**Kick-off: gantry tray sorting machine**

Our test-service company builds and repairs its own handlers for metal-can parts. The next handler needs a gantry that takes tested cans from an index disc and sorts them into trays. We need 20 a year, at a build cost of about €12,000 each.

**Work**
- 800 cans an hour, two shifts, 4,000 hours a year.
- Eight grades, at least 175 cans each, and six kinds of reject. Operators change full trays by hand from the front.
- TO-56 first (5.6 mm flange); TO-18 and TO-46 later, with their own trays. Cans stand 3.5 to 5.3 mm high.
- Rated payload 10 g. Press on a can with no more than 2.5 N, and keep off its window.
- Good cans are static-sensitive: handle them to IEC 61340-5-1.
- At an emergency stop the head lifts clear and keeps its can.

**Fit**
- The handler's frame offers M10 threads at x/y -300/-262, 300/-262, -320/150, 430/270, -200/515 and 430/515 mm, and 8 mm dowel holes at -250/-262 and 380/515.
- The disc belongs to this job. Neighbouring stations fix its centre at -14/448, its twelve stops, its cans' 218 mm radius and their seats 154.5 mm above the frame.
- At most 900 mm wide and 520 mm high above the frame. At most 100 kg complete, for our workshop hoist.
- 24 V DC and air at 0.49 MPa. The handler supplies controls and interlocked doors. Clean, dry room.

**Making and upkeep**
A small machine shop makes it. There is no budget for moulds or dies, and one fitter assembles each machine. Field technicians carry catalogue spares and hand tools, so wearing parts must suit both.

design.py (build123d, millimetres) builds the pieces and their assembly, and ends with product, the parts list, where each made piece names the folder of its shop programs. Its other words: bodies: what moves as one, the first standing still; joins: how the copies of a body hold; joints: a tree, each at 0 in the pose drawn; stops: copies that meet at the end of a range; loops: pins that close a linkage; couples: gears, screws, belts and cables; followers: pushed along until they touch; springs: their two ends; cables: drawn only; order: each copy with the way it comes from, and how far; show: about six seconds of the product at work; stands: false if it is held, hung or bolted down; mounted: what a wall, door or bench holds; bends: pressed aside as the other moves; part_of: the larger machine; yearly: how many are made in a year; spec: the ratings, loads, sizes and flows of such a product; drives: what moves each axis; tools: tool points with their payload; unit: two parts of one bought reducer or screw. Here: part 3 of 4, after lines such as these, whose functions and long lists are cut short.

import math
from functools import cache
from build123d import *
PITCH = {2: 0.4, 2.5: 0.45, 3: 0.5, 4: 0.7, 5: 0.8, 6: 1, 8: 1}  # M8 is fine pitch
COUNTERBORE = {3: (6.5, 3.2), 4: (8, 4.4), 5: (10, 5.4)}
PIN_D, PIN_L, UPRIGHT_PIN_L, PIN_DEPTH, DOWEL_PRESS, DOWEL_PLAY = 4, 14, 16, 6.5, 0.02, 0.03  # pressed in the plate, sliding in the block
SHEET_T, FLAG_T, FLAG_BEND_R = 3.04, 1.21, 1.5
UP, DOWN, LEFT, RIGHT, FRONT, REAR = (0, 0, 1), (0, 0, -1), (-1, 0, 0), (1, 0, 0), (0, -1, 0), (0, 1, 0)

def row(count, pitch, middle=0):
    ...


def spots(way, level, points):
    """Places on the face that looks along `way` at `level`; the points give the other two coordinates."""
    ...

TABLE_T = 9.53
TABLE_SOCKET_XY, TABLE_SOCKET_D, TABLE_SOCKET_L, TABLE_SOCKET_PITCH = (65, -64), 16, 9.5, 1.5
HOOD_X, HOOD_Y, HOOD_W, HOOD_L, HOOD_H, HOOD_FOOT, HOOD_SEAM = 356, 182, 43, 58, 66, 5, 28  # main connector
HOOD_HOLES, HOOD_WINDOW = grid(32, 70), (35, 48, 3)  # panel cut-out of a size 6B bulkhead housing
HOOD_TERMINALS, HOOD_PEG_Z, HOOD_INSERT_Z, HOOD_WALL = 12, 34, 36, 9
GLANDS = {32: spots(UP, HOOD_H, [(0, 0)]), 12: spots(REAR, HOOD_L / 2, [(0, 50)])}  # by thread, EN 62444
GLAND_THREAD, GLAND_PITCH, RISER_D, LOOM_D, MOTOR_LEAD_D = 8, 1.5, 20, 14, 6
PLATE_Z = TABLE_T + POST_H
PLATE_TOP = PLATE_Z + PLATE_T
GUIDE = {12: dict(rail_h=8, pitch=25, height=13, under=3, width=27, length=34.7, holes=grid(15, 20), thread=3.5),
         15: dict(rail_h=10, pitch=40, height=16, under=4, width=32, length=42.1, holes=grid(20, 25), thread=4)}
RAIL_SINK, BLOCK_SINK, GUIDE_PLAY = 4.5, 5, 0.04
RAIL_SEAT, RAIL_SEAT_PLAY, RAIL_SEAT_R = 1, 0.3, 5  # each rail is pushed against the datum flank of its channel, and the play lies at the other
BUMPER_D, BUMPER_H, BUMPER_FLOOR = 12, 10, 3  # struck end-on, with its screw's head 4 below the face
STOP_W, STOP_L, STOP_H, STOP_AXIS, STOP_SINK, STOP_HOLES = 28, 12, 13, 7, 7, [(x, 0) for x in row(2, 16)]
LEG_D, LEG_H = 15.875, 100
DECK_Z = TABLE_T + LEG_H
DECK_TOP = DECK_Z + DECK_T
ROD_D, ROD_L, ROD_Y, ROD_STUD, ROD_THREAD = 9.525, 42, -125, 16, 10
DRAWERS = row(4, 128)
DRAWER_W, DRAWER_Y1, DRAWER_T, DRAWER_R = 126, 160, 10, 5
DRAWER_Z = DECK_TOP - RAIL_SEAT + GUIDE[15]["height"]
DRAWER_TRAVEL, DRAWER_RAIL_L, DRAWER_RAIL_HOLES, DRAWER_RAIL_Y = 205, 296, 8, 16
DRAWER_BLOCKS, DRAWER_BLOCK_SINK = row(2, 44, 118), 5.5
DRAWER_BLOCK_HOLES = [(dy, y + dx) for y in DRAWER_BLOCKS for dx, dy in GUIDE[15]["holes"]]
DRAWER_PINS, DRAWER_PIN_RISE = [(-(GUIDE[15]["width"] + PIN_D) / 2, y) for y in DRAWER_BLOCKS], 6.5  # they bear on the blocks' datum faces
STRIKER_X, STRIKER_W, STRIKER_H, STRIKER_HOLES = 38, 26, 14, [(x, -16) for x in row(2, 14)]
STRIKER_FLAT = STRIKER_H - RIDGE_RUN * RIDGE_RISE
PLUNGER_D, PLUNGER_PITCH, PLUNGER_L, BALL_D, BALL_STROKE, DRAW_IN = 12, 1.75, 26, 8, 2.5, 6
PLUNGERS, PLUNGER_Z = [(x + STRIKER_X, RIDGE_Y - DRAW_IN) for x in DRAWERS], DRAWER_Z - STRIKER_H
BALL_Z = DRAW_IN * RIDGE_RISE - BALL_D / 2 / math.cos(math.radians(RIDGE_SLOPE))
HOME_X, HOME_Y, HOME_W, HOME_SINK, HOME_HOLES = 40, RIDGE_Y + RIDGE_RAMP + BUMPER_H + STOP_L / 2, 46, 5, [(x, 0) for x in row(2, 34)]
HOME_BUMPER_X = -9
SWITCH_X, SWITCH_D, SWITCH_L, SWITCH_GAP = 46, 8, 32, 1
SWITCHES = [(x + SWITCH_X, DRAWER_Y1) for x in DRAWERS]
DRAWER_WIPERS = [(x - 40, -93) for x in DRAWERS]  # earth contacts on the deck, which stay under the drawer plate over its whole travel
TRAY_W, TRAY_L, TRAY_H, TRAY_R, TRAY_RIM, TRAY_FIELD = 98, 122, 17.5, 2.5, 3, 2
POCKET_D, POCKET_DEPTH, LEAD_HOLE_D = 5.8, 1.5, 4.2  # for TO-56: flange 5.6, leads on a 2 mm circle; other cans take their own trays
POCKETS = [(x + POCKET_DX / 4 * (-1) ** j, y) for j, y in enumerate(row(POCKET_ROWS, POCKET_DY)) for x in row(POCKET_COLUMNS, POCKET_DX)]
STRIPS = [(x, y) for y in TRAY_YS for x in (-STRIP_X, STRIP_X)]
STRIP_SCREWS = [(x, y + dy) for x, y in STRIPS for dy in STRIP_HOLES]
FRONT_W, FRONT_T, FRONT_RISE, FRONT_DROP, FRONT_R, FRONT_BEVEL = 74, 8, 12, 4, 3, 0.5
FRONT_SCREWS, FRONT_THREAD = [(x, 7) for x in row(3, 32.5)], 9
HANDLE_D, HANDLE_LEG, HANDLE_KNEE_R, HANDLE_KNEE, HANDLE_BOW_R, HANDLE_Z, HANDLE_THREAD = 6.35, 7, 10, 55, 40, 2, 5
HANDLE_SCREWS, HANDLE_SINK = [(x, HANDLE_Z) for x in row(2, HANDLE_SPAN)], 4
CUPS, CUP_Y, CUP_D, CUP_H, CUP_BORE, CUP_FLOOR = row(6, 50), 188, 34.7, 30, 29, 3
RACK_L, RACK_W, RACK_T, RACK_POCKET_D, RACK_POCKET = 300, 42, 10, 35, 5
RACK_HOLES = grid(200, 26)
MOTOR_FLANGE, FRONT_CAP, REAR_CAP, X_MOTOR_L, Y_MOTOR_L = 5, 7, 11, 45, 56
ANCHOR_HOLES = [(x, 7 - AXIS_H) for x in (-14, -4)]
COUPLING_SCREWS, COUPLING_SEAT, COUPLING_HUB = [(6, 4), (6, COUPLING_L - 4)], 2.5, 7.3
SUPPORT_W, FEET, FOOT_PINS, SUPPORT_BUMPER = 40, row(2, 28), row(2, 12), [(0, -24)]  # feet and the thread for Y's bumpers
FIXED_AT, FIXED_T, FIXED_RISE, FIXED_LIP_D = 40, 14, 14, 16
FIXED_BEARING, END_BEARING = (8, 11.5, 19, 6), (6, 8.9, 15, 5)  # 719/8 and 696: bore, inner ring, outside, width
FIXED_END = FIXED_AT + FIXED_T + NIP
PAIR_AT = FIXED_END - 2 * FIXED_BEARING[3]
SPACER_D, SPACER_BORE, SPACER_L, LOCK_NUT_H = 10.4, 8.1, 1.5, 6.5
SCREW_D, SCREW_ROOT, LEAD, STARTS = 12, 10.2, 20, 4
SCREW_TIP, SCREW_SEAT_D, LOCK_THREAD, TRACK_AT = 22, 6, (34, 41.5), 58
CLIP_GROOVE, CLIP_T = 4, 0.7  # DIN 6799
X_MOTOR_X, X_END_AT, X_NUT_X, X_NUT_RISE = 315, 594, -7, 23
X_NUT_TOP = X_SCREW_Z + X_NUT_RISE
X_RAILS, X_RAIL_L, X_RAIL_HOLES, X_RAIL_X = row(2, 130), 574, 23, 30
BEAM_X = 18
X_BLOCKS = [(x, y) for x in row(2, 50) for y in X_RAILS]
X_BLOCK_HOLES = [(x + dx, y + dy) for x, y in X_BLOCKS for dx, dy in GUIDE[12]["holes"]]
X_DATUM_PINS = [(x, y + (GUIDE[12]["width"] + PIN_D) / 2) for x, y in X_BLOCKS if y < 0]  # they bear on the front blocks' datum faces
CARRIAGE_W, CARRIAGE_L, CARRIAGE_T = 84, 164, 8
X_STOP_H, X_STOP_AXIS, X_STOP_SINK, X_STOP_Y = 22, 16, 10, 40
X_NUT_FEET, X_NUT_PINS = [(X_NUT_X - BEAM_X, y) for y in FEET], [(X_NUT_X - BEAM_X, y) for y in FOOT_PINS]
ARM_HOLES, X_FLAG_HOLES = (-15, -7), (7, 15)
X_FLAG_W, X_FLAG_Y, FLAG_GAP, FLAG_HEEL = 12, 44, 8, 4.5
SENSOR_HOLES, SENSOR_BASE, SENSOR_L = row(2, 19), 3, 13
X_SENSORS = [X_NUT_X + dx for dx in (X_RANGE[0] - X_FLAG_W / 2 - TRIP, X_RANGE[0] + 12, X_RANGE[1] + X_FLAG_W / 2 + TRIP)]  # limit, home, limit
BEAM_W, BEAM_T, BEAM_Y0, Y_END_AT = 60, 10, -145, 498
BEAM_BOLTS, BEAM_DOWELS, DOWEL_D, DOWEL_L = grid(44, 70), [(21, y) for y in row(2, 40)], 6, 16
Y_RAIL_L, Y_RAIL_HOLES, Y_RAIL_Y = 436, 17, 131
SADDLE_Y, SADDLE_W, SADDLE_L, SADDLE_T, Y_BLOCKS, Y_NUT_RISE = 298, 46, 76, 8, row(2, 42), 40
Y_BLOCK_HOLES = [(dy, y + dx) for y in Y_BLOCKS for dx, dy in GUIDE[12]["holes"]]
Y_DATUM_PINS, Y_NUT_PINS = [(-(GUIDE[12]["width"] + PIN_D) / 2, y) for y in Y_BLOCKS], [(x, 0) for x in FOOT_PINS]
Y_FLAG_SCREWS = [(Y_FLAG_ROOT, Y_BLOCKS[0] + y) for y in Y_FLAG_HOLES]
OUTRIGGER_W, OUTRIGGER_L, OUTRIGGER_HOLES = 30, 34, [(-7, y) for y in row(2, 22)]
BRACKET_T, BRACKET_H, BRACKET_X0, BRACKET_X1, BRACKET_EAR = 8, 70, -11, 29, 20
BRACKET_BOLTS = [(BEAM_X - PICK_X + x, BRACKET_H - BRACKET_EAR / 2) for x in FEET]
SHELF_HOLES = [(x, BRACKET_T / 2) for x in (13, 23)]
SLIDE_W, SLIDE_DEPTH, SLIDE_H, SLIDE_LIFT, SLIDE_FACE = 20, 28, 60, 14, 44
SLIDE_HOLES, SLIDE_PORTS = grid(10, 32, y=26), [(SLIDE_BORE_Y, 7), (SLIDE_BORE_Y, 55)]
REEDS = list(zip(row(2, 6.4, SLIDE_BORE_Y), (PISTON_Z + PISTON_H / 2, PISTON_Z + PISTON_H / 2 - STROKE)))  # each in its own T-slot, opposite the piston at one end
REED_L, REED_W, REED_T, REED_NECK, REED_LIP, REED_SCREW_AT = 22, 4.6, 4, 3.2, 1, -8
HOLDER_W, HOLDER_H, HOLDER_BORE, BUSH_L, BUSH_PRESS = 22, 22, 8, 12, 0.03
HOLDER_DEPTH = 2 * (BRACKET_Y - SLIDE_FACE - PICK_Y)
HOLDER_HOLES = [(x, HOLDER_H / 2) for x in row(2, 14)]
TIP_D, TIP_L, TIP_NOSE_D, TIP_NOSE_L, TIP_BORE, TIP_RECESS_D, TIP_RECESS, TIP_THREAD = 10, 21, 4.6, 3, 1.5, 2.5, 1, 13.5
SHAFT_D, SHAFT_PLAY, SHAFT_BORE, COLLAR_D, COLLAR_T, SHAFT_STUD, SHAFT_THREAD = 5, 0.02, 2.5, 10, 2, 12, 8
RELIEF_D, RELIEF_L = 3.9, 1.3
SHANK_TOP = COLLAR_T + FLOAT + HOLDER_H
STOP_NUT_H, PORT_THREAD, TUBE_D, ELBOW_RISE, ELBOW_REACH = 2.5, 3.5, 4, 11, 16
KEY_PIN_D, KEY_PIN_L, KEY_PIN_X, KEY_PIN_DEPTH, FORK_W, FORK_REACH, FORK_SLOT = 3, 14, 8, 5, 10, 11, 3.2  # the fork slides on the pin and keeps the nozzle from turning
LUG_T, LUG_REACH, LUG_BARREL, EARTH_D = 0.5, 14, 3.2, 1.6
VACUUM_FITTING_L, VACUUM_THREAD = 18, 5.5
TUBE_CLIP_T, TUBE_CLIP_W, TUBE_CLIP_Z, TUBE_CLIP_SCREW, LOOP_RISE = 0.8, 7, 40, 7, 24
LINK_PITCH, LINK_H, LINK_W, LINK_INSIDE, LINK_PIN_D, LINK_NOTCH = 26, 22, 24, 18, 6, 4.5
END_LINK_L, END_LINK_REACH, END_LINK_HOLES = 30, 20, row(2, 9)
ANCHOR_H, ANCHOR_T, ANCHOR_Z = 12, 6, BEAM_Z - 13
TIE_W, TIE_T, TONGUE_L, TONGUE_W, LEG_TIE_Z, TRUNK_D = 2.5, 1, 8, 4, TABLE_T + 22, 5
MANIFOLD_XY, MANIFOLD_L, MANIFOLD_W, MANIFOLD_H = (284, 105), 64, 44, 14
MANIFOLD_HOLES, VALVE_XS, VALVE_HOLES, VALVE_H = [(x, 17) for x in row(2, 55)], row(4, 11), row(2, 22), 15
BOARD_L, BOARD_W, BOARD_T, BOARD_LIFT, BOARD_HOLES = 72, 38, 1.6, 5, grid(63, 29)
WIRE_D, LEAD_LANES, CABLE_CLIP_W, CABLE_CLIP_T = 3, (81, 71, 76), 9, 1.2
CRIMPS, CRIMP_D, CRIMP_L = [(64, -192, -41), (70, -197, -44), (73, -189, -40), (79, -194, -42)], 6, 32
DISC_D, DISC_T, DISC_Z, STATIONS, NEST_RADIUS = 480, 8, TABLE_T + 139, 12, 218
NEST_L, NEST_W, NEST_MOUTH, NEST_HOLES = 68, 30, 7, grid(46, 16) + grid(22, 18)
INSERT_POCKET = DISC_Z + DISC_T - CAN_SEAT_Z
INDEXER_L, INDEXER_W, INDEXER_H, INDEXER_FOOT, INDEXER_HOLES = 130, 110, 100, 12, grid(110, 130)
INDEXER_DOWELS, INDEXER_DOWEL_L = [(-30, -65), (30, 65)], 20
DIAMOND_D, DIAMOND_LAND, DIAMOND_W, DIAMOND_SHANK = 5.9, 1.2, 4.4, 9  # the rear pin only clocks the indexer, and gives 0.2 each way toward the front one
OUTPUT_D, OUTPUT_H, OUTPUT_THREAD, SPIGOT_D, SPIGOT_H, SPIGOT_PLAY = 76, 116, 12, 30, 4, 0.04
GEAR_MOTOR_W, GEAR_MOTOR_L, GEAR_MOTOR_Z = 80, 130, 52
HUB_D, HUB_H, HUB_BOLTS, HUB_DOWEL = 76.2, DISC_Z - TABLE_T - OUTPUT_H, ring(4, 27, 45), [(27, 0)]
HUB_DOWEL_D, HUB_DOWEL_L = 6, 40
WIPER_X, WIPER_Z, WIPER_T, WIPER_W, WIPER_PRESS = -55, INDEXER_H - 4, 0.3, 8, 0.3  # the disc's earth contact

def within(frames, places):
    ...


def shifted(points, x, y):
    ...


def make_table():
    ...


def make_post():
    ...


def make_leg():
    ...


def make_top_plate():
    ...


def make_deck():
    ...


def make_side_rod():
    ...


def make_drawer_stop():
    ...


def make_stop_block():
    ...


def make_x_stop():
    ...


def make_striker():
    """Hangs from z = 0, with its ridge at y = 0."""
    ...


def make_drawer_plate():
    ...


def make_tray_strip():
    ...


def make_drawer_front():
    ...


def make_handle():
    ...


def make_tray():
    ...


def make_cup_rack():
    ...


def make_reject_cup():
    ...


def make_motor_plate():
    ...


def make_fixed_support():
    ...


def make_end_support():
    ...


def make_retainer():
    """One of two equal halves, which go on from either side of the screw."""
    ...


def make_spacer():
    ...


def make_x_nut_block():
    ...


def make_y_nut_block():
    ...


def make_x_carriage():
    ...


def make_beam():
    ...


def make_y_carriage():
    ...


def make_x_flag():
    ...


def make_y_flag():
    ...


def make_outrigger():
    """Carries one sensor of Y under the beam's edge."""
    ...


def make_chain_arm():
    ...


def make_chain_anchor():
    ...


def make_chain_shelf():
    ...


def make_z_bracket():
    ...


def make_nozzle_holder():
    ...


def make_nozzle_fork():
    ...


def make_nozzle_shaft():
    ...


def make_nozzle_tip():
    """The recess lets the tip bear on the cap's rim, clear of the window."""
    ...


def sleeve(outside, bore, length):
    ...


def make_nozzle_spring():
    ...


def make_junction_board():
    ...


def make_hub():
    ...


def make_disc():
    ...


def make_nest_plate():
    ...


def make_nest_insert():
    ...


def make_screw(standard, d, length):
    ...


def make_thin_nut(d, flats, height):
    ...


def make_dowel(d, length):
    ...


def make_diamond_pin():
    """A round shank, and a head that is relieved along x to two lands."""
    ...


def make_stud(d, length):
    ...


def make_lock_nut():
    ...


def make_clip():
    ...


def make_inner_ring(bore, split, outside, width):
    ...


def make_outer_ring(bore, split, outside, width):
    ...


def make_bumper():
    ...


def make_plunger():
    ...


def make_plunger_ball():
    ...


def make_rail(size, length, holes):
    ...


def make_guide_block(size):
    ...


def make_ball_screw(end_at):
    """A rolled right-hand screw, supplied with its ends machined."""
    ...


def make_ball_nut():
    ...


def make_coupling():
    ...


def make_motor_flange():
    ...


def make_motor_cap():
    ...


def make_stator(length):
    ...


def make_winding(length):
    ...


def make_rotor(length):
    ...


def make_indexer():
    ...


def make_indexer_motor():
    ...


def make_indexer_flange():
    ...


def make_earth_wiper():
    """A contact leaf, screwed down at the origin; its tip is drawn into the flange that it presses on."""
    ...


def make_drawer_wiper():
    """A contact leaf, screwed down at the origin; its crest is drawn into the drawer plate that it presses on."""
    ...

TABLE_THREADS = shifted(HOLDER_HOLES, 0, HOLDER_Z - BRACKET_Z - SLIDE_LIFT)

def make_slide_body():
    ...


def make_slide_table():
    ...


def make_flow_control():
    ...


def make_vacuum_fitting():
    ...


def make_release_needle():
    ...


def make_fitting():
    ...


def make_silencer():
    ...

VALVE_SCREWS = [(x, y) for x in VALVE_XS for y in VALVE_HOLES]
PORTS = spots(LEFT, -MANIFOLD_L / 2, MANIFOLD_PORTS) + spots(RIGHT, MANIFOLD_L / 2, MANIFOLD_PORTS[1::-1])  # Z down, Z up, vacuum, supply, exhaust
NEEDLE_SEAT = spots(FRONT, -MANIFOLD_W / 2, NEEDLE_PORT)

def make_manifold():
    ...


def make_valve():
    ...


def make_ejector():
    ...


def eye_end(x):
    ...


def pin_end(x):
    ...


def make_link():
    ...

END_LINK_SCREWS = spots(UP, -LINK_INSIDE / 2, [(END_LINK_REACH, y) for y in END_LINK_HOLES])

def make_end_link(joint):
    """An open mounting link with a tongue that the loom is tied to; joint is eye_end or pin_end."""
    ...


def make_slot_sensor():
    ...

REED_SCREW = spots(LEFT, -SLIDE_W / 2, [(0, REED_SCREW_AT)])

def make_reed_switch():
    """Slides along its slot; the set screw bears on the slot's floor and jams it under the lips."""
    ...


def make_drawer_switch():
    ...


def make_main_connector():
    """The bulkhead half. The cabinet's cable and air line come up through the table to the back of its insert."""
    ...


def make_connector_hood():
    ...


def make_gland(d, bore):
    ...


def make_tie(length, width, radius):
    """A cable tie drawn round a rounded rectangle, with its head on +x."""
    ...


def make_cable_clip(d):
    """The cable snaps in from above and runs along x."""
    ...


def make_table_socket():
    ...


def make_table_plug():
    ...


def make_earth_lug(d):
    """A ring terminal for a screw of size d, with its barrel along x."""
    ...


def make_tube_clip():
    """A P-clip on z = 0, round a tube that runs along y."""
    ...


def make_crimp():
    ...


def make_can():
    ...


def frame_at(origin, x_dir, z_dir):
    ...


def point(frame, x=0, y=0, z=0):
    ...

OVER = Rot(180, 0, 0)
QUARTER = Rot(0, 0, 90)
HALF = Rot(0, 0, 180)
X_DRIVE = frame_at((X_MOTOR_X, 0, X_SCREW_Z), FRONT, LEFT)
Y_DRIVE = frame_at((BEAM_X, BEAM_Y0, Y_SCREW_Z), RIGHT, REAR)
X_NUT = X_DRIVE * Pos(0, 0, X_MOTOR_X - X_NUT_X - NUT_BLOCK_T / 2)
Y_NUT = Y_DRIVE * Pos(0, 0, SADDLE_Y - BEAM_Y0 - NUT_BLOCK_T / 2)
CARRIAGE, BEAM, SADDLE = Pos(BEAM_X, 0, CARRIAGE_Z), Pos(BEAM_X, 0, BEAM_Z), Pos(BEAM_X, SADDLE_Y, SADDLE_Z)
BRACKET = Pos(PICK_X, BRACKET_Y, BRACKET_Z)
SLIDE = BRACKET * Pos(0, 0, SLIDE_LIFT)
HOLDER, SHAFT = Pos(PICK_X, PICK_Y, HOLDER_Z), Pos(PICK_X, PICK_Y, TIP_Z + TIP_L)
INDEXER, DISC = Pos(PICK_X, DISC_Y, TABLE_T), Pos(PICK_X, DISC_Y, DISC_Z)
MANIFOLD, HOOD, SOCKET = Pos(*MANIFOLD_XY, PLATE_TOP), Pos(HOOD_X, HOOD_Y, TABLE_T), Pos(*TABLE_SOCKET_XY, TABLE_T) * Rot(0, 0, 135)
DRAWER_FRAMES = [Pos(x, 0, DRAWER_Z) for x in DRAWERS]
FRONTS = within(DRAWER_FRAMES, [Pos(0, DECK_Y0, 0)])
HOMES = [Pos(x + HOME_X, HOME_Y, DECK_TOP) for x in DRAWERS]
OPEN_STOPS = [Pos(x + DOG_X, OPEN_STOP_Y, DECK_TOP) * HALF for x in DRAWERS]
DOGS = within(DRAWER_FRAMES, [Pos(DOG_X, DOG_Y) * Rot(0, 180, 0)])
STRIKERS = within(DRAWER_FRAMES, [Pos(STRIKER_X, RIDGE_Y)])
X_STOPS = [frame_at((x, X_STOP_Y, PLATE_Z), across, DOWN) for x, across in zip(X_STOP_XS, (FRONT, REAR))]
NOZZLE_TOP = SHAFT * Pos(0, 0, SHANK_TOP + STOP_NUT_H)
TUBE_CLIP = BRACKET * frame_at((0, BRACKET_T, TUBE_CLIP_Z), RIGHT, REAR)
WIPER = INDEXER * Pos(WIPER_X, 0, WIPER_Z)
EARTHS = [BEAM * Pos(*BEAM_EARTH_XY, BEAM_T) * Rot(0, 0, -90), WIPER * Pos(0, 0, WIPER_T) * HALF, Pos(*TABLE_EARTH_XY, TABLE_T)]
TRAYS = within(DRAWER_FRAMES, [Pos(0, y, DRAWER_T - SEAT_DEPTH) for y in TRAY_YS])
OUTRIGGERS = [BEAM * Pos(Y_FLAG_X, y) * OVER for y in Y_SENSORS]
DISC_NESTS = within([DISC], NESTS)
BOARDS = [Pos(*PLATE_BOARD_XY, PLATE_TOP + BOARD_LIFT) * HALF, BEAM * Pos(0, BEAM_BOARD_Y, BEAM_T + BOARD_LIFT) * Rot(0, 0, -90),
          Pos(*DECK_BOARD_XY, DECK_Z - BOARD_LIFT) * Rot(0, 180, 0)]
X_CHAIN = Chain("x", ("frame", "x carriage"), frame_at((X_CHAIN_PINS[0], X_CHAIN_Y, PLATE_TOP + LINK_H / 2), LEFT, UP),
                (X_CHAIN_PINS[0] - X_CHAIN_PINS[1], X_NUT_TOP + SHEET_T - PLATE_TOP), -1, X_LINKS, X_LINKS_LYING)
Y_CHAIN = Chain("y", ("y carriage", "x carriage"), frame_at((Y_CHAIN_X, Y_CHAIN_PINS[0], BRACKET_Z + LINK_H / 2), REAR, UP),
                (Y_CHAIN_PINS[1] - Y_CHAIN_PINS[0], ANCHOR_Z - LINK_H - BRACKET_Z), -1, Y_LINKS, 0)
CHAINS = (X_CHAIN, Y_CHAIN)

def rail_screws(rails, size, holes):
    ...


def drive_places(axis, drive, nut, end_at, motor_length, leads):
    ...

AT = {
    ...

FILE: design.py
    "Drawer rail": [Pos(x, DRAWER_RAIL_Y, DECK_TOP - RAIL_SEAT) * QUARTER for x in DRAWERS],
    "Drawer block": [Pos(x, y, DECK_TOP - RAIL_SEAT) * QUARTER for x in DRAWERS for y in DRAWER_BLOCKS],
    "Drawer bumper": within(HOMES, spots(FRONT, -STOP_L / 2, [(HOME_BUMPER_X, STOP_AXIS)])) + within(OPEN_STOPS, spots(FRONT, -STOP_L / 2, [(0, STOP_AXIS)])),
    "Drawer stop": HOMES,
    "Stop screw": within(HOMES, spots(UP, STOP_H - HOME_SINK, HOME_HOLES)),
    "Stop block": OPEN_STOPS + DOGS,
    "Stop block screw": within(OPEN_STOPS + DOGS, spots(UP, STOP_H - STOP_SINK, STOP_HOLES)),
    "Plunger": spots(UP, PLUNGER_Z, PLUNGERS),
    "Plunger ball": spots(UP, PLUNGER_Z + BALL_Z, PLUNGERS),
    "Drawer sensor": spots(UP, DRAWER_Z - SWITCH_GAP, SWITCHES),
    "Sensor nut": spots(DOWN, DECK_Z, SWITCHES),
    "Drawer wiper": [Pos(x, y, DECK_TOP) * Rot(0, 0, -90) for x, y in DRAWER_WIPERS],
    "Drawer wiper screw": spots(UP, DECK_TOP + WIPER_T, DRAWER_WIPERS),
    "Striker": STRIKERS,
    "Striker screw": within(STRIKERS, spots(DOWN, COUNTERBORE[4][1] - STRIKER_FLAT, STRIKER_HOLES)),
    "Drawer pin": within(DRAWER_FRAMES, spots(DOWN, DRAWER_PIN_RISE, DRAWER_PINS)),
    "Drawer plate": DRAWER_FRAMES,
    "Drawer block screw": within(DRAWER_FRAMES, spots(UP, DRAWER_T - DRAWER_BLOCK_SINK, DRAWER_BLOCK_HOLES)),
    "Tray strip": within(DRAWER_FRAMES, [Pos(x, y, DRAWER_T) for x, y in STRIPS]),
    "Strip screw": within(DRAWER_FRAMES, spots(DOWN, COUNTERBORE[3][1], STRIP_SCREWS)),
    "Drawer front": FRONTS,
    "Front screw": within(FRONTS, spots(FRONT, -FRONT_T, FRONT_SCREWS)),
    "Handle": within(FRONTS, [Pos(0, -FRONT_T, HANDLE_Z)]),
    "Handle screw": within(FRONTS, spots(REAR, -HANDLE_SINK, HANDLE_SCREWS)),
    "Tray": TRAYS,
    "Cup rack": [Pos(0, CUP_Y, DECK_TOP)],
    "Rack screw": spots(UP, DECK_TOP + RACK_T - COUNTERBORE[4][1], shifted(RACK_HOLES, 0, CUP_Y)),
    "Reject cup": [Pos(x, CUP_Y, DECK_TOP + RACK_T - RACK_POCKET) for x in CUPS],
    "Motor plate": [X_DRIVE, Y_DRIVE],
    "Fixed support": within([X_DRIVE, Y_DRIVE], [Pos(0, 0, FIXED_AT)]),
    "Retainer": within([X_DRIVE, Y_DRIVE], [Pos(0, 0, FIXED_END), Pos(0, 0, FIXED_END) * HALF]),
    "Spacer": within([X_DRIVE, Y_DRIVE], [Pos(0, 0, PAIR_AT - SPACER_L)]),
    "End support": [X_DRIVE * Pos(0, 0, X_END_AT), Y_DRIVE * Pos(0, 0, Y_END_AT)],
    **drive_places("X", X_DRIVE, X_NUT, X_END_AT, X_MOTOR_L, HALF),
    **drive_places("Y", Y_DRIVE, Y_NUT, Y_END_AT, Y_MOTOR_L, Location()),
    "X rail": [Pos(X_RAIL_X, y, PLATE_Z + RAIL_SEAT) * OVER for y in X_RAILS],
    "X block": [Pos(BEAM_X + x, y, PLATE_Z + RAIL_SEAT) * OVER for x, y in X_BLOCKS],
    "X stop": X_STOPS,
    "X stop screw": within(X_STOPS, spots(UP, X_STOP_H - X_STOP_SINK, STOP_HOLES)),
    "X bumper": within(X_STOPS, spots(FRONT, -STOP_L / 2, [(0, X_STOP_AXIS)])),
    "X carriage pin": within([CARRIAGE], spots(UP, 0, X_NUT_PINS + X_DATUM_PINS)),
    "X carriage": [CARRIAGE],
    "X block screw": within([CARRIAGE], spots(DOWN, BLOCK_SINK, X_BLOCK_HOLES)),
    "X foot screw": within([CARRIAGE], spots(DOWN, COUNTERBORE[4][1], X_NUT_FEET)),
    "X flag": [Pos(X_NUT_X, 0, X_NUT_TOP)],
    "X flag screw": spots(UP, X_NUT_TOP + FLAG_T, [(X_NUT_X, y) for y in X_FLAG_HOLES]),
    "X sensor": [Pos(x, X_FLAG_Y, PLATE_TOP) for x in X_SENSORS],
    "Beam": [BEAM],
    "Beam screw": within([BEAM], spots(DOWN, COUNTERBORE[5][1], BEAM_BOLTS)),
    "Beam dowel": within([CARRIAGE], spots(DOWN, CARRIAGE_T, BEAM_DOWELS)),
    "Y rail": [BEAM * Pos(0, Y_RAIL_Y, RAIL_SEAT) * QUARTER * OVER],
    "Y block": [BEAM * Pos(0, SADDLE_Y + y, RAIL_SEAT) * QUARTER * OVER for y in Y_BLOCKS],
    "Y bumper": within([Y_DRIVE], spots(UP, FIXED_AT + FIXED_T, SUPPORT_BUMPER) + spots(DOWN, Y_END_AT, SUPPORT_BUMPER)),
    "Y carriage pin": within([SADDLE], spots(DOWN, SADDLE_T, Y_NUT_PINS) + spots(UP, 0, Y_DATUM_PINS)),
    "Y carriage": [SADDLE],
    "Y block screw": within([SADDLE], spots(DOWN, BLOCK_SINK, Y_BLOCK_HOLES)),
    "Y foot screw": within([SADDLE], spots(UP, SADDLE_T - COUNTERBORE[4][1], [(x, 0) for x in FEET])),
    "Y flag": [SADDLE * frame_at((0, Y_BLOCKS[0], 0), REAR, DOWN)],
    "Y flag screw": within([SADDLE], spots(DOWN, -FLAG_T, Y_FLAG_SCREWS)),
    "Outrigger": OUTRIGGERS,
    "Outrigger screw": within(OUTRIGGERS, spots(UP, SHEET_T, OUTRIGGER_HOLES)),
    "Y sensor": within(OUTRIGGERS, [Pos(0, 0, SHEET_T) * Rot(0, 0, -90)]),
    "Z bracket": [BRACKET],
    "Bracket screw": within([BRACKET], spots(FRONT, COUNTERBORE[4][1], BRACKET_BOLTS)),
    "Slide body": [SLIDE],
    "Slide table": [SLIDE],
    "Slide screw": within([SLIDE], spots(REAR, BRACKET_T - COUNTERBORE[3][1], SLIDE_HOLES)),
    "Flow control": [SLIDE * frame_at((SLIDE_W / 2, y, z), DOWN, RIGHT) for y, z in SLIDE_PORTS],
    "Reed sensor": [SLIDE * Pos(0, y, z) for y, z in REEDS],
    "Nozzle holder": [HOLDER],
    "Holder screw": within([HOLDER], spots(FRONT, -HOLDER_DEPTH / 2, HOLDER_HOLES)),
    "Nozzle bush": [HOLDER * Pos(0, 0, HOLDER_H - BUSH_L)],
    "Nozzle shaft": [SHAFT],
    "Nozzle spring": [SHAFT * Pos(0, 0, COLLAR_T)],
    "Nozzle tip": [SHAFT * Pos(0, 0, -TIP_L)],
    "Nozzle nut": [SHAFT * Pos(0, 0, SHANK_TOP)],
    "Nozzle fork": [NOZZLE_TOP],
    "Nozzle pin": [HOLDER * Pos(KEY_PIN_X, 0, HOLDER_H - KEY_PIN_DEPTH)],
    "Nozzle lug": [NOZZLE_TOP * Pos(0, 0, FLAG_T) * Rot(0, 0, -90)],
    "Vacuum fitting": [NOZZLE_TOP * Pos(0, 0, FLAG_T + LUG_T)],
    "Tube clip": [TUBE_CLIP],
    "Tube clip screw": within([TUBE_CLIP], spots(UP, 2 * TUBE_CLIP_T, [(TUBE_CLIP_SCREW, 0)])),
    "Chain arm": [Pos(X_NUT_X, 0, X_NUT_TOP)],
    "Arm screw": spots(UP, X_NUT_TOP + SHEET_T, [(X_NUT_X, y) for y in ARM_HOLES]),
    "Chain anchor": [Pos(BEAM_X, BEAM_Y0, ANCHOR_Z)],
    "Anchor screw": within([Y_DRIVE], spots(DOWN, -ANCHOR_T, ANCHOR_HOLES)),
    "Chain shelf": [BRACKET * Pos(0, 0, -SHEET_T)],
    "Shelf screw": within([BRACKET], spots(DOWN, -SHEET_T, SHELF_HOLES)),
    "X chain link": X_CHAIN.places,
    "Y chain link": Y_CHAIN.places,
    "Chain pin end": [chain.root * HALF for chain in CHAINS],
    "Chain eye end": [X_CHAIN.tip * HALF, Y_CHAIN.tip * HALF * OVER],
    "Manifold": [MANIFOLD],

    "Manifold screw": within([MANIFOLD], spots(UP, MANIFOLD_H, MANIFOLD_HOLES)),
    "Solenoid valve": [MANIFOLD * Pos(x, 0, MANIFOLD_H) for x in VALVE_XS[1:]],
    "Ejector": [MANIFOLD * Pos(VALVE_XS[0], 0, MANIFOLD_H)],
    "Valve screw": within([MANIFOLD], spots(UP, MANIFOLD_H + VALVE_H, VALVE_SCREWS)),
    "Fitting": within([MANIFOLD], PORTS[:-1]),
    "Silencer": within([MANIFOLD], PORTS[-1:]),
    "Release needle": within([MANIFOLD], NEEDLE_SEAT),
    "Junction board": BOARDS,
    "Board spacer": within(BOARDS, spots(DOWN, 0, BOARD_HOLES)),
    "Board screw": within(BOARDS, spots(UP, BOARD_T, BOARD_HOLES)),
    "Main connector": [HOOD],
    "Connector hood": [HOOD],
    "Connector screw": within([HOOD], spots(UP, HOOD_FOOT, HOOD_HOLES)),
    "Riser gland": within([HOOD], GLANDS[32]),
    "Side gland": within([HOOD], GLANDS[12]),
    "Chain tie": [chain.places[-1] * frame_at((u, 0, 0), UP, RIGHT) for chain, u in zip(CHAINS, (20, 14))],
    "Leg tie": [Pos(TRUNK_D / 2, 0, LEG_TIE_Z) * HALF],
    "X lead clip": [Pos(x, y, PLATE_TOP) for y in LEAD_LANES[:2] for x in (-150, 60)],
    "Y lead clip": [BEAM * frame_at((21, y, 0), REAR, DOWN) for y in row(3, 80, 80)],
    "Plate trunk clip": [frame_at((215, 156, PLATE_TOP), LEFT, UP)],
    "Beam trunk clip": [BEAM * frame_at((-BEAM_W / 2, y, BEAM_T / 2), REAR, LEFT) for y in row(3, 120, 28)],
    "Deck trunk clip": [frame_at((66, 40, DECK_Z), RIGHT, DOWN)],
    "Table socket": [SOCKET],
    "Table plug": [SOCKET],
    "Earth wiper": [WIPER],
    "Earth lug": EARTHS,
    "Earth screw": within(EARTHS, [Pos(0, 0, LUG_T)]),
    "Crimp plug": [Pos(x, y, PLATE_Z + dz) for x, y, dz in CRIMPS],
    "Indexer": [INDEXER],
    "Indexer motor": [INDEXER * frame_at((INDEXER_L / 2, 0, GEAR_MOTOR_Z), REAR, RIGHT)],
    "Indexer flange": [INDEXER],
    "Indexer screw": within([INDEXER], spots(UP, INDEXER_FOOT, INDEXER_HOLES)),
    "Indexer dowel": within([INDEXER], spots(UP, -TABLE_T, INDEXER_DOWELS[:1])),
    "Indexer diamond pin": [INDEXER * frame_at((*INDEXER_DOWELS[1], -TABLE_T), (*INDEXER_DOWELS[1], 0), UP)],
    "Hub": [INDEXER * Pos(0, 0, OUTPUT_H)],
    "Disc": [DISC],
    "Disc dowel": within([DISC], spots(DOWN, DISC_T, HUB_DOWEL)),
    "Disc screw": within([DISC], spots(UP, DISC_T, HUB_BOLTS)),
    "Nest insert": DISC_NESTS,
    "Nest plate": DISC_NESTS,
    "Nest screw": within(DISC_NESTS, spots(UP, SHEET_T, NEST_HOLES)),
    "Tested can": within(DISC_NESTS[:8], [Pos(0, 0, -INSERT_POCKET)]),
    "Sorted can": [TRAYS[-1] * Pos(*pocket, TRAY_H - TRAY_FIELD - POCKET_DEPTH) for pocket in POCKETS[115:117]],
}
BUMPED = ("X", "Y", "Drawer")
AT.update({f"{name} bumper screw": within(AT[f"{name} bumper"], [Pos(0, 0, BUMPER_FLOOR)]) for name in BUMPED})
AT["Reed screw"] = within(AT["Reed sensor"], REED_SCREW)
AT["Drawer rail screw"] = rail_screws(AT["Drawer rail"], 15, DRAWER_RAIL_HOLES)
AT["X rail screw"] = rail_screws(AT["X rail"], 12, X_RAIL_HOLES)
AT["Y rail screw"] = rail_screws(AT["Y rail"], 12, Y_RAIL_HOLES)
AT["X sensor screw"] = within(AT["X sensor"], spots(UP, SENSOR_BASE, [(0, y) for y in SENSOR_HOLES]))
AT["Y sensor screw"] = within(AT["Y sensor"], spots(UP, SENSOR_BASE, [(0, y) for y in SENSOR_HOLES]))
AT["Loom tie"] = within(AT["Chain pin end"] + AT["Chain eye end"], [frame_at((END_LINK_L + TONGUE_L / 2, 0, -1.1), UP, RIGHT)])
AT["Chain screw"] = within([AT["Chain pin end"][0], AT["Chain eye end"][1]], END_LINK_SCREWS)
AT["Short chain screw"] = within([AT["Chain eye end"][0], AT["Chain pin end"][1]], END_LINK_SCREWS)

# Screws on the carriages, the head and the disc go in with medium threadlocker, air fittings with thread sealant.
CAP, BUTTON, FLUSH, GRUB = "ISO4762", "ISO7380", "ISO10642", "ISO4026"
SCREWS = {
    "Table screw": (FLUSH, 6, 20), "Post screw": (CAP, 6, 20), "Deck screw": (FLUSH, 6, 16), "Drawer rail screw": (CAP, 3, 12),
    "Stop screw": (CAP, 4, 16), "Drawer block screw": (BUTTON, 3, 8), "Strip screw": (CAP, 3, 12), "Front screw": (FLUSH, 3, 16),
    "Stop block screw": (CAP, 4, 12), "Striker screw": (CAP, 4, 12), "X stop screw": (CAP, 4, 20),
    "Handle screw": (CAP, 3, 8), "Rack screw": (CAP, 4, 12), "Beam screw": (CAP, 5, 12), "Outrigger screw": (CAP, 3, 8),
    "Bracket screw": (CAP, 4, 12), "Slide screw": (CAP, 3, 10), "Reed screw": (GRUB, 2, 4), "Holder screw": (CAP, 3, 20),
    "Arm screw": (CAP, 3, 8), "Anchor screw": (CAP, 3, 12), "Shelf screw": (BUTTON, 3, 8), "Chain screw": (BUTTON, 3, 8),
    "Short chain screw": (BUTTON, 3, 5), "Manifold screw": (CAP, 4, 20), "Valve screw": (CAP, 3, 20), "Board screw": (CAP, 3, 12),
    "Connector screw": (CAP, 4, 12), "Indexer screw": (CAP, 6, 20), "Disc screw": (FLUSH, 5, 40), "Nest screw": (BUTTON, 3, 8),
    "Drawer bumper screw": (CAP, 3, 10), "X sensor screw": (CAP, 3, 8), "Y sensor screw": (CAP, 3, 6),
    "Tube clip screw": (BUTTON, 3, 8), "Earth screw": (BUTTON, 4, 8), "Drawer wiper screw": (BUTTON, 4, 8),
    **{f"{axis} {name}": size for axis in "XY" for name, size in {
        "motor plate screw": (CAP, 5, 20), "support screw": (CAP, 4, 16), "retainer screw": (BUTTON, 3, 8), "flange screw": (CAP, 4, 16),
        "coupling screw": (CAP, 2.5, 8), "motor screw": (CAP, 4, 12), "rail screw": (CAP, 3, 8), "block screw": (CAP, 3, 6),
        "foot screw": (CAP, 4, 10), "flag screw": (CAP, 3, 6), "bumper screw": (CAP, 3, 10)}.items()},
}


def copies(name, piece):
    return [place * piece for place in AT[name]]


def screws(name):
    return copies(name, make_screw(*SCREWS[name]))


if __name__ == "__main__":
    assembly = Compound(children=[
        *copies("Table", make_table()),  # Table
        *screws("Table screw"),  # Table screw
        *copies("Post", make_post()),  # Post
        *copies("Top plate", make_top_plate()),  # Top plate
        *screws("Post screw"),  # Post screw
        *copies("Leg", make_leg()),  # Leg
        *copies("Deck", make_deck()),  # Deck
        *screws("Deck screw"),  # Deck screw
        *copies("Side rod", make_side_rod()),  # Side rod
        *copies("Rod stud", make_stud(4, ROD_STUD)),  # Rod stud
        *copies("Drawer rail", make_rail(15, DRAWER_RAIL_L, DRAWER_RAIL_HOLES)),  # Drawer rail
        *copies("Drawer block", make_guide_block(15)),  # Drawer block
        *copies("Drawer bumper", make_bumper()),  # Drawer bumper
        *copies("Drawer stop", make_drawer_stop()),  # Drawer stop
        *screws("Stop screw"),  # Stop screw
        *copies("Stop block", make_stop_block()),  # Stop block
        *screws("Stop block screw"),  # Stop block screw
        *copies("Plunger", make_plunger()),  # Plunger
        *copies("Plunger ball", make_plunger_ball()),  # Plunger ball
        *copies("Drawer sensor", make_drawer_switch()),  # Drawer sensor
        *copies("Sensor nut", make_thin_nut(SWITCH_D, 13, 4)),  # Sensor nut
        *copies("Drawer wiper", make_drawer_wiper()),  # Drawer wiper
        *screws("Drawer wiper screw"),  # Drawer wiper screw
        *copies("Drawer plate", make_drawer_plate()),  # Drawer plate
        *screws("Drawer block screw"),  # Drawer block screw
        *copies("Drawer pin", make_dowel(PIN_D, PIN_L)),  # Drawer pin
        *copies("Striker", make_striker()),  # Striker
        *screws("Striker screw"),  # Striker screw
        *copies("Tray strip", make_tray_strip()),  # Tray strip
        *screws("Strip screw"),  # Strip screw
        *copies("Drawer front", make_drawer_front()),  # Drawer front
        *screws("Front screw"),  # Front screw
        *copies("Handle", make_handle()),  # Handle
        *screws("Handle screw"),  # Handle screw
        *copies("Tray", make_tray()),  # Tray
        *copies("Cup rack", make_cup_rack()),  # Cup rack
        *screws("Rack screw"),  # Rack screw
        *copies("Reject cup", make_reject_cup()),  # Reject cup
        *copies("Motor plate", make_motor_plate()),  # Motor plate
        *copies("Fixed support", make_fixed_support()),  # Fixed support
        *copies("Retainer", make_retainer()),  # Retainer
        *copies("Spacer", make_spacer()),  # Spacer
        *copies("End support", make_end_support()),  # End support
        *screws("X motor plate screw"),  # X motor plate screw
        *screws("X support screw"),  # X support screw
        *copies("X upright dowel", make_dowel(PIN_D, UPRIGHT_PIN_L)),  # X upright dowel
        *copies("X bearing inner ring", make_inner_ring(*FIXED_BEARING)),  # X bearing inner ring
        *copies("X bearing outer ring", make_outer_ring(*FIXED_BEARING)),  # X bearing outer ring
        *screws("X retainer screw"),  # X retainer screw
        *copies("X lock nut", make_lock_nut()),  # X lock nut
        *copies("X end bearing inner ring", make_inner_ring(*END_BEARING)),  # X end bearing inner ring
        *copies("X end bearing outer ring", make_outer_ring(*END_BEARING)),  # X end bearing outer ring
        *copies("X clip", make_clip()),  # X clip
        *copies("X ball screw", make_ball_screw(X_END_AT)),  # X ball screw
        *copies("X nut block", make_x_nut_block()),  # X nut block
        *copies("X ball nut", make_ball_nut()),  # X ball nut
        *screws("X flange screw"),  # X flange screw
        *copies("X coupling", make_coupling()),  # X coupling
        *screws("X coupling screw"),  # X coupling screw
        *copies("X motor flange", make_motor_flange()),  # X motor flange
        *copies("X motor stator", make_stator(X_MOTOR_L)),  # X motor stator
        *copies("X motor winding", make_winding(X_MOTOR_L)),  # X motor winding
        *copies("X motor rotor", make_rotor(X_MOTOR_L)),  # X motor rotor
        *copies("X motor cap", make_motor_cap()),  # X motor cap
        *screws("X motor screw"),  # X motor screw
        *screws("Y motor plate screw"),  # Y motor plate screw
        *screws("Y support screw"),  # Y support screw
        *copies("Y upright dowel", make_dowel(PIN_D, UPRIGHT_PIN_L)),  # Y upright dowel
        *copies("Y bearing inner ring", make_inner_ring(*FIXED_BEARING)),  # Y bearing inner ring
        *copies("Y bearing outer ring", make_outer_ring(*FIXED_BEARING)),  # Y bearing outer ring
        *screws("Y retainer screw"),  # Y retainer screw
        *copies("Y lock nut", make_lock_nut()),  # Y lock nut
        *copies("Y end bearing inner ring", make_inner_ring(*END_BEARING)),  # Y end bearing inner ring
        *copies("Y end bearing outer ring", make_outer_ring(*END_BEARING)),  # Y end bearing outer ring
        *copies("Y clip", make_clip()),  # Y clip
        *copies("Y ball screw", make_ball_screw(Y_END_AT)),  # Y ball screw
        *copies("Y nut block", make_y_nut_block()),  # Y nut block
        *copies("Y ball nut", make_ball_nut()),  # Y ball nut
        *screws("Y flange screw"),  # Y flange screw
        *copies("Y coupling", make_coupling()),  # Y coupling
        *screws("Y coupling screw"),  # Y coupling screw
        *copies("Y motor flange", make_motor_flange()),  # Y motor flange
        *copies("Y motor stator", make_stator(Y_MOTOR_L)),  # Y motor stator
        *copies("Y motor winding", make_winding(Y_MOTOR_L)),  # Y motor winding
        *copies("Y motor rotor", make_rotor(Y_MOTOR_L)),  # Y motor rotor
        *copies("Y motor cap", make_motor_cap()),  # Y motor cap
        *screws("Y motor screw"),  # Y motor screw
        *copies("X rail", make_rail(12, X_RAIL_L, X_RAIL_HOLES)),  # X rail
        *copies("X block", make_guide_block(12)),  # X block
        *copies("X stop", make_x_stop()),  # X stop
        *screws("X stop screw"),  # X stop screw
        *copies("X bumper", make_bumper()),  # X bumper
        *copies("X carriage", make_x_carriage()),  # X carriage
        *copies("X carriage pin", make_dowel(PIN_D, PIN_L)),  # X carriage pin
        *screws("X block screw"),  # X block screw
        *screws("X foot screw"),  # X foot screw
        *copies("X flag", make_x_flag()),  # X flag
        *screws("X flag screw"),  # X flag screw
        *copies("X sensor", make_slot_sensor()),  # X sensor
        *copies("Beam", make_beam()),  # Beam
        *screws("Beam screw"),  # Beam screw
        *copies("Beam dowel", make_dowel(DOWEL_D, DOWEL_L)),  # Beam dowel
        *copies("Y rail", make_rail(12, Y_RAIL_L, Y_RAIL_HOLES)),  # Y rail
        *copies("Y block", make_guide_block(12)),  # Y block
        *copies("Y bumper", make_bumper()),  # Y bumper
        *copies("Y carriage", make_y_carriage()),  # Y carriage
        *copies("Y carriage pin", make_dowel(PIN_D, PIN_L)),  # Y carriage pin
        *screws("Y block screw"),  # Y block screw
        *screws("Y foot screw"),  # Y foot screw
        *copies("Y flag", make_y_flag()),  # Y flag
        *screws("Y flag screw"),  # Y flag screw
        *copies("Outrigger", make_outrigger()),  # Outrigger
        *screws("Outrigger screw"),  # Outrigger screw
        *copies("Y sensor", make_slot_sensor()),  # Y sensor
        *copies("Z bracket", make_z_bracket()),  # Z bracket
        *screws("Bracket screw"),  # Bracket screw
        *copies("Slide body", make_slide_body()),  # Slide body
        *copies("Slide table", make_slide_table()),  # Slide table
        *screws("Slide screw"),  # Slide screw
        *copies("Flow control", make_flow_control()),  # Flow control
        *copies("Reed sensor", make_reed_switch()),  # Reed sensor
        *screws("Reed screw"),  # Reed screw
        *copies("Nozzle holder", make_nozzle_holder()),  # Nozzle holder
        *screws("Holder screw"),  # Holder screw
        *copies("Nozzle bush", sleeve(HOLDER_BORE + BUSH_PRESS, SHAFT_D, BUSH_L)),  # Nozzle bush
        *copies("Nozzle shaft", make_nozzle_shaft()),  # Nozzle shaft
        *copies("Nozzle spring", make_nozzle_spring()),  # Nozzle spring
        *copies("Nozzle tip", make_nozzle_tip()),  # Nozzle tip
        *copies("Nozzle nut", make_thin_nut(5, 8, STOP_NUT_H)),  # Nozzle nut
        *copies("Nozzle fork", make_nozzle_fork()),  # Nozzle fork
        *copies("Nozzle pin", make_dowel(KEY_PIN_D, KEY_PIN_L)),  # Nozzle pin
        *copies("Nozzle lug", make_earth_lug(5)),  # Nozzle lug
        *copies("Vacuum fitting", make_vacuum_fitting()),  # Vacuum fitting
        *copies("Tube clip", make_tube_clip()),  # Tube clip
        *screws("Tube clip screw"),  # Tube clip screw
        *copies("Chain arm", make_chain_arm()),  # Chain arm
        *screws("Arm screw"),  # Arm screw
        *copies("Chain anchor", make_chain_anchor()),  # Chain anchor
        *screws("Anchor screw"),  # Anchor screw
        *copies("Chain shelf", make_chain_shelf()),  # Chain shelf
        *screws("Shelf screw"),  # Shelf screw
        *copies("X chain link", make_link()),  # X chain link
        *copies("Y chain link", make_link()),  # Y chain link
        *copies("Chain pin end", make_end_link(pin_end)),  # Chain pin end
        *copies("Chain eye end", make_end_link(eye_end)),  # Chain eye end
        *copies("Manifold", make_manifold()),  # Manifold
        *screws("Manifold screw"),  # Manifold screw
        *copies("Solenoid valve", make_valve()),  # Solenoid valve
        *copies("Ejector", make_ejector()),  # Ejector
        *screws("Valve screw"),  # Valve screw
        *copies("Fitting", make_fitting()),  # Fitting
        *copies("Silencer", make_silencer()),  # Silencer
        *copies("Release needle", make_release_needle()),  # Release needle
        *copies("Junction board", make_junction_board()),  # Junction board
        *copies("Board spacer", sleeve(6, 3.2, BOARD_LIFT)),  # Board spacer
        *screws("Board screw"),  # Board screw
        *copies("Main connector", make_main_connector()),  # Main connector
        *copies("Connector hood", make_connector_hood()),  # Connector hood
        *screws("Connector screw"),  # Connector screw
        *copies("Riser gland", make_gland(32, RISER_D)),  # Riser gland
        *copies("Side gland", make_gland(12, MOTOR_LEAD_D)),  # Side gland
        *copies("Chain tie", make_tie(LINK_H + 0.1, LINK_W + 0.1, 0.1)),  # Chain tie
        *copies("Loom tie", make_tie(LOOM_D + 2.3, LOOM_D, LOOM_D / 2 - 0.2)),  # Loom tie
        *copies("Leg tie", make_tie(LEG_D + TRUNK_D, LEG_D, LEG_D / 2 - 0.2)),  # Leg tie
        *copies("X lead clip", make_cable_clip(WIRE_D)),  # X lead clip
        *copies("Y lead clip", make_cable_clip(WIRE_D)),  # Y lead clip
        *copies("Plate trunk clip", make_cable_clip(TRUNK_D)),  # Plate trunk clip
        *copies("Beam trunk clip", make_cable_clip(TRUNK_D)),  # Beam trunk clip
        *copies("Deck trunk clip", make_cable_clip(TRUNK_D)),  # Deck trunk clip
        *copies("Table socket", make_table_socket()),  # Table socket
        *copies("Table plug", make_table_plug()),  # Table plug
        *copies("Earth wiper", make_earth_wiper()),  # Earth wiper
        *copies("Earth lug", make_earth_lug(4)),  # Earth lug
        *screws("Earth screw"),  # Earth screw
        *copies("Crimp plug", make_crimp()),  # Crimp plug
        *copies("Indexer", make_indexer()),  # Indexer
        *copies("Indexer motor", make_indexer_motor()),  # Indexer motor
        *copies("Indexer flange", make_indexer_flange()),  # Indexer flange
        *screws("Indexer screw"),  # Indexer screw
        *copies("Indexer dowel", make_dowel(DOWEL_D, INDEXER_DOWEL_L)),  # Indexer dowel
        *copies("Indexer diamond pin", make_diamond_pin()),  # Indexer diamond pin
        *copies("Hub", make_hub()),  # Hub
        *copies("Disc", make_disc()),  # Disc
        *copies("Disc dowel", make_dowel(HUB_DOWEL_D, HUB_DOWEL_L)),  # Disc dowel
        *screws("Disc screw"),  # Disc screw
        *copies("Nest insert", make_nest_insert()),  # Nest insert
        *copies("Nest plate", make_nest_plate()),  # Nest plate
        *screws("Nest screw"),  # Nest screw
        *copies("Tested can", make_can()),  # Tested can
        *copies("Sorted can", make_can()),  # Sorted can
        *screws("X bumper screw"),  # X bumper screw
        *screws("Y bumper screw"),  # Y bumper screw
        *screws("Drawer bumper screw"),  # Drawer bumper screw
        *screws("Drawer rail screw"),  # Drawer rail screw
        *screws("X rail screw"),  # X rail screw
        *screws("Y rail screw"),  # Y rail screw
        *screws("X sensor screw"),  # X sensor screw
        *screws("Y sensor screw"),  # Y sensor screw
        *screws("Chain screw"),  # Chain screw
        *screws("Short chain screw"),  # Short chain screw
    ])


# ================================================================ the product
def every(*names):
    return [f"{name}-{i + 1}" for name in names for i in range(len(AT[name]))]


def share(k, of, *names):
    """The k-th of `of` equal shares of these pieces' copies."""
    return [copy for name in names for copy in every(name)[k * len(AT[name]) // of:(k + 1) * len(AT[name]) // of]]


def thread(place, d, depth, male=False, pitch=None):
    return {"male": male, "d": d, "pitch": pitch or PITCH[d], "from": point(place), "to": point(place, z=-depth)}


def threads(places, d, depth):
    return [thread(place, d, depth) for place in places]


def made(material, finish, *names, **more):
    return {name: {"folder": name.lower().replace(" ", "_"), "material": material, "finish": finish, **more} for name in names}


def bought(what, material, finish, grams, **more):
    return {"bought": what, "material": material, "finish": finish, "grams": grams, **more}


def guide_pieces(name, size, length, block_grams):
    what, g = f"linear guide MGN{size}C, rail and recirculating ball blocks with light preload", GUIDE[size]
    return {f"{name} rail": bought(what, "steel", "steel", round(length * size * g["rail_h"] * 0.0069)),
            f"{name} block": bought(what, "steel", "steel", block_grams, threads=threads(spots(UP, g["height"], g["holes"]), 3, g["thread"]))}


def drive_pieces(axis, motor, stator_grams, rotor_grams, screw_grams):
    screw = f"ball screw {SCREW_D} x {LEAD}, grade C7, ends machined, with flanged nut"
    thrust = "angular-contact ball bearing 719/8, 8 x 19 x 6, 25 degrees, one of a back-to-back pair matched for light preload"
    pieces = {
        "ball screw": bought(screw, "steel", "polished steel", screw_grams, threads=[thread(Pos(0, 0, LOCK_THREAD[1]), 8, LOCK_THREAD[1] - LOCK_THREAD[0], True)]),
        "ball nut": bought(screw, "steel", "steel", 110),
        "bearing inner ring": bought(thrust, "steel", "steel", 2), "bearing outer ring": bought(thrust, "steel", "steel", 5),
        "end bearing inner ring": {"bought": "BEARING 696"}, "end bearing outer ring": {"bought": "BEARING 696"},
        "lock nut": bought("bearing lock nut M8 x 1 with locking screw", "steel", "blackened steel", 5, threads=[thread(Pos(0, 0, LOCK_NUT_H), 8, LOCK_NUT_H)]),
        "clip": {"bought": f"DIN6799 {CLIP_GROOVE}"},
        "coupling": bought("slit clamp coupling 19 x 25, bores 6.35 and 6", "aluminium", "#34322f paint", 14,
                           threads=threads(spots(REAR, -0.4, COUPLING_SCREWS), 2.5, 6.5)),
        "motor flange": bought(motor, "aluminium", "aluminium", 45), "motor cap": bought(motor, "aluminium", "aluminium", 55),
        "motor stator": bought(motor, "steel", "black paint", stator_grams), "motor winding": bought(motor, "copper", "copper", 50),
        "motor rotor": bought(motor, "steel", "steel", rotor_grams),
        "sensor": bought("slot photo sensor 24 V NPN, 3-core lead", "PC", "black plastic", 5),
    }
    return {f"{axis} {name}": piece for name, piece in pieces.items()}


ALUMINIUM, STAINLESS, TURNING_STAINLESS, ACETAL = "aluminium 6061-T6", "stainless steel 304", "stainless steel 303", "acetal (POM)"
AIR_SLIDE = "pneumatic cylinder with ball-guided slide table, bore 10, stroke 30"
CAM_INDEXER = "cam indexer, 12 stops, with gear motor 24 V 25 W and dwell sensor"
ENERGY_CHAIN = "energy chain 18 x 18, R39, snap-together links"
BALL_PLUNGER = "spring ball plunger M12, hardened ball 8, 26 to 49 N, with thread lock"
CONNECTOR = "modular plug and socket, 42 poles 10 A, earth contact and one air line, bulkhead housing with locking lever, and hood"
FEED_THROUGH = "panel feed-through socket with angled plug, 8 poles, M16"
DISSIPATIVE = "static-dissipative grade, 1e6 to 1e9 ohm"
TIES = ("Chain tie", "Loom tie", "Leg tie")
CLIPPED_TO = {"X lead clip": "Top plate", "Y lead clip": "Beam", "Plate trunk clip": "Top plate", "Beam trunk clip": "Beam", "Deck trunk clip": "Deck"}
PRESSED_IN = {"Beam dowel": "X carriage", "X carriage pin": "X carriage", "Y carriage pin": "Y carriage", "X upright dowel": "Top plate", "Y upright dowel": "Beam",
              "Indexer dowel": "Table", "Indexer diamond pin": "Table", "Disc dowel": "Hub", "Nozzle pin": "Nozzle holder", "Nozzle bush": "Nozzle holder"}
MALE_M5 = [thread(Location(), 5, PORT_THREAD, True)]
PIECES = {
    **made("mild steel S235", "steel", "Table"),
    **made(ALUMINIUM, "aluminium", "Top plate", "Deck", "Drawer stop", "Stop block", "X stop", "Drawer plate", "Tray strip", "Drawer front", "Cup rack", "Reject cup",
           "Motor plate", "Fixed support", "End support", "X nut block", "Y nut block", "Beam", "Y carriage", "Z bracket", "Nozzle holder",
           "Chain anchor", "Hub", "Disc"),
    **made(ALUMINIUM, "black anodised aluminium", "X carriage"),
    **made(TURNING_STAINLESS, "stainless steel", "Post", "Leg", "Side rod", "Spacer"),
    **made("alloy steel 42CrMo4", "nickel", "Nozzle shaft"),
    **made("case-hardening steel 16MnCr5", "nickel", "Striker"),
    **made("stainless spring steel 301", "stainless steel", "Nozzle spring"),
    **made(STAINLESS, "stainless steel", "Retainer", "X flag", "Y flag", "Outrigger", "Chain arm", "Chain shelf", "Nest plate", "Nozzle fork"),
    **made(STAINLESS, "polished stainless steel", "Handle"),
    **made(ACETAL, "black plastic", "Tray", "Nozzle tip", "Nest insert", grade=DISSIPATIVE),
    **made("FR4", "green", "Junction board"),
    **{name: {"bought": "{} M{}x{}".format(*size), "finish": "stainless steel"} for name, size in SCREWS.items()},
    **guide_pieces("X", 12, X_RAIL_L, 34), **guide_pieces("Y", 12, Y_RAIL_L, 34), **guide_pieces("Drawer", 15, DRAWER_RAIL_L, 59),
    **drive_pieces("X", "stepper motor NEMA 23 x 45, 0.55 N m, 24 V 2 A", 260, 100, 435),
    **drive_pieces("Y", "stepper motor NEMA 23 x 56, 0.9 N m, 24 V 2 A", 370, 140, 360),
    **{f"{name} bumper": bought(f"urethane stop {BUMPER_D} x {BUMPER_H}, 90 Shore A, counterbored for M3", "polyurethane", "black rubber", 1.2) for name in BUMPED},
    "Plunger": bought(BALL_PLUNGER, "steel", "blackened steel", 14, threads=[thread(Location(), PLUNGER_D, PLUNGER_L, True, PLUNGER_PITCH)]),
    "Plunger ball": bought(BALL_PLUNGER, "steel", "steel", 2.1),
    "Drawer sensor": bought("inductive proximity sensor M8, 2 mm on all metals, 24 V NPN, 3-core lead", "brass", "nickel", 12, threads=[thread(Pos(0, 0, -1), SWITCH_D, SWITCH_L - 1, True)]),
    "Rod stud": {"bought": f"ROD M4x{ROD_STUD}"},  # class 8.8
    "Sensor nut": {"bought": "ISO4035 M8x1"},
    "Nozzle nut": {"bought": "ISO4035 M5"},
    "Beam dowel": {"bought": f"ISO2338 {DOWEL_D}x{DOWEL_L}"},
    "Disc dowel": {"bought": f"ISO2338 {HUB_DOWEL_D}x{HUB_DOWEL_L}"},
    "Indexer dowel": {"bought": f"ISO2338 {DOWEL_D}x{INDEXER_DOWEL_L}"},
    "Indexer diamond pin": bought(f"diamond dowel pin, hardened and ground, shank {DOWEL_D} m6, head {DIAMOND_D}, {INDEXER_DOWEL_L} long", "steel", "steel", 3.4),
    "Nozzle pin": {"bought": f"ISO2338 {KEY_PIN_D}x{KEY_PIN_L}"},
    **{name: {"bought": f"ISO2338 {PIN_D}x{PIN_L}"} for name in ("X carriage pin", "Y carriage pin", "Drawer pin")},
    **{name: {"bought": f"ISO2338 {PIN_D}x{UPRIGHT_PIN_L}"} for name in ("X upright dowel", "Y upright dowel")},
    "Slide body": bought(AIR_SLIDE, "aluminium", "aluminium", 105, threads=threads(spots(REAR, 0, SLIDE_HOLES), 3, 6.5)
                         + threads(spots(RIGHT, SLIDE_W / 2, SLIDE_PORTS), 5, PORT_THREAD + 1.3)),
    "Slide table": bought(AIR_SLIDE, "aluminium", "aluminium", 65, threads=threads(spots(FRONT, -SLIDE_FACE, TABLE_THREADS), 3, 6)),
    "Flow control": bought("one-way flow control elbow, M5, 4 mm push-in", "brass", "nickel", 9, threads=MALE_M5),
    "Fitting": bought("push-in fitting, M5, 4 mm", "brass", "nickel", 4, threads=MALE_M5),
    "Silencer": bought("sintered exhaust silencer, M5", "sintered bronze", "bronze", 3, threads=MALE_M5),
    "Vacuum fitting": bought("push-in fitting, M5 female, 4 mm", "brass", "nickel", 4, threads=threads(spots(DOWN, 0, [(0, 0)]), 5, VACUUM_THREAD)),
    # Set to 3 L/min, the blow-off jet pushes with under 2 mN, less than a can weighs.
    "Release needle": bought("screw-in throttle needle with lock nut, M5, for the blow-off station", "brass", "nickel", 4, threads=MALE_M5),
    "Tube clip": bought("P-clip for 4 mm tube, for M3", "PA6", "white plastic", 0.2),
    "Nozzle lug": bought("crimp ring terminal M5", "copper", "tin", 0.6),
    "Earth lug": bought("crimp ring terminal M4", "copper", "tin", 0.5),
    "Earth wiper": bought("earthing contact leaf 8 x 0.3, for M4", "phosphor bronze", "bronze", 0.6, flexible=True),
    "Drawer wiper": bought("earthing contact leaf 8 x 0.3, arched, for M4", "phosphor bronze", "bronze", 0.8, flexible=True),
    "Reed sensor": bought("cylinder reed sensor for a T-slot, 24 V, 2-core lead", "PC", "black plastic", 1, threads=threads(REED_SCREW, 2, REED_T - 0.05)),
    "Nozzle bush": bought(f"sintered bronze bush {SHAFT_D} x {HOLDER_BORE} x {BUSH_L}", "sintered bronze", "bronze", 2.5),
    **{name: bought(ENERGY_CHAIN, "PA6-GF30", "black plastic", 6) for name in ("X chain link", "Y chain link", "Chain pin end", "Chain eye end")},
    "Manifold": bought("manifold base, 4 stations, M5 ports", "aluminium", "aluminium", 95,
                       threads=threads(spots(UP, MANIFOLD_H, VALVE_SCREWS), 3, 6.5) + threads(PORTS + NEEDLE_SEAT, 5, PORT_THREAD + 1.3)),
    "Solenoid valve": bought("solenoid valve 24 V 1 W, spring return", "PBT-GF30", "dark grey plastic", 30),
    "Ejector": bought("vacuum ejector with filter and 24 V vacuum sensor", "PBT-GF30", "grey plastic", 25),
    "Board spacer": bought(f"nylon spacer 3.2 x 6 x {BOARD_LIFT}", "PA6", "white plastic", 0.12),
    "Main connector": bought(CONNECTOR, "aluminium", "grey paint", 130),
    "Connector hood": bought(CONNECTOR, "aluminium", "grey paint", 130, threads=[thread(places[0], d, HOOD_WALL, pitch=GLAND_PITCH) for d, places in GLANDS.items()]),
    **{name: bought(f"cable gland M{d}", "PA6", "grey plastic", grams, threads=[thread(Location(), d, GLAND_THREAD, True, GLAND_PITCH)])
       for name, d, grams in (("Riser gland", 32, 22), ("Side gland", 12, 4))},
    **{name: bought(f"cable tie {TIE_W}", "PA6", "white plastic", 0.3) for name in TIES},
    **{name: bought("self-adhesive cable clip", "PA6", "black plastic", 0.25) for name in CLIPPED_TO},
    "Table socket": bought(FEED_THROUGH, "brass", "nickel", 15, threads=[thread(Location(), TABLE_SOCKET_D, TABLE_SOCKET_L, True, TABLE_SOCKET_PITCH)]),
    "Table plug": bought(FEED_THROUGH, "PVC", "black plastic", 3),
    "Crimp plug": bought("insulated bullet crimp plug and socket 10 A", "PVC", "#a0262c plastic", 1.5),
    "Indexer": bought(CAM_INDEXER, "cast iron", "dark grey paint", 5200, threads=threads(spots(UP, WIPER_Z, [(WIPER_X, 0)]), 4, 10)),
    "Indexer motor": bought(CAM_INDEXER, "aluminium", "dark grey paint", 2000),
    "Indexer flange": bought(CAM_INDEXER, "steel", "steel", 850, threads=threads(spots(UP, OUTPUT_H, HUB_BOLTS), 5, OUTPUT_THREAD)),
    **{name: bought("TO-56 can", "steel", "gold", 0.3, prop=True) for name in ("Tested can", "Sorted can")},
}
PIECES["Nozzle shaft"]["threads"] = [thread(Pos(0, 0, -RELIEF_L), 5, SHAFT_STUD - RELIEF_L, True), thread(Pos(0, 0, SHANK_TOP + SHAFT_THREAD), 5, SHAFT_THREAD + 1, True)]
PIECES["Nozzle tip"]["threads"] = [thread(Pos(0, 0, TIP_L), 5, TIP_THREAD)]


def of(axis, *names):
    return [f"{axis} {name}" for name in names]


MOTOR = ("motor flange", "motor stator", "motor winding", "motor cap")
TURNING = ("ball screw", "bearing inner ring", "end bearing inner ring", "lock nut", "clip", "coupling", "coupling screw", "motor rotor")
DRAWER_PARTS = ("Drawer block", "Drawer plate", "Drawer block screw", "Drawer pin", "Striker", "Striker screw", "Tray strip", "Strip screw",
                "Drawer front", "Front screw", "Handle", "Handle screw", "Tray")
FOUR = range(len(DRAWERS))
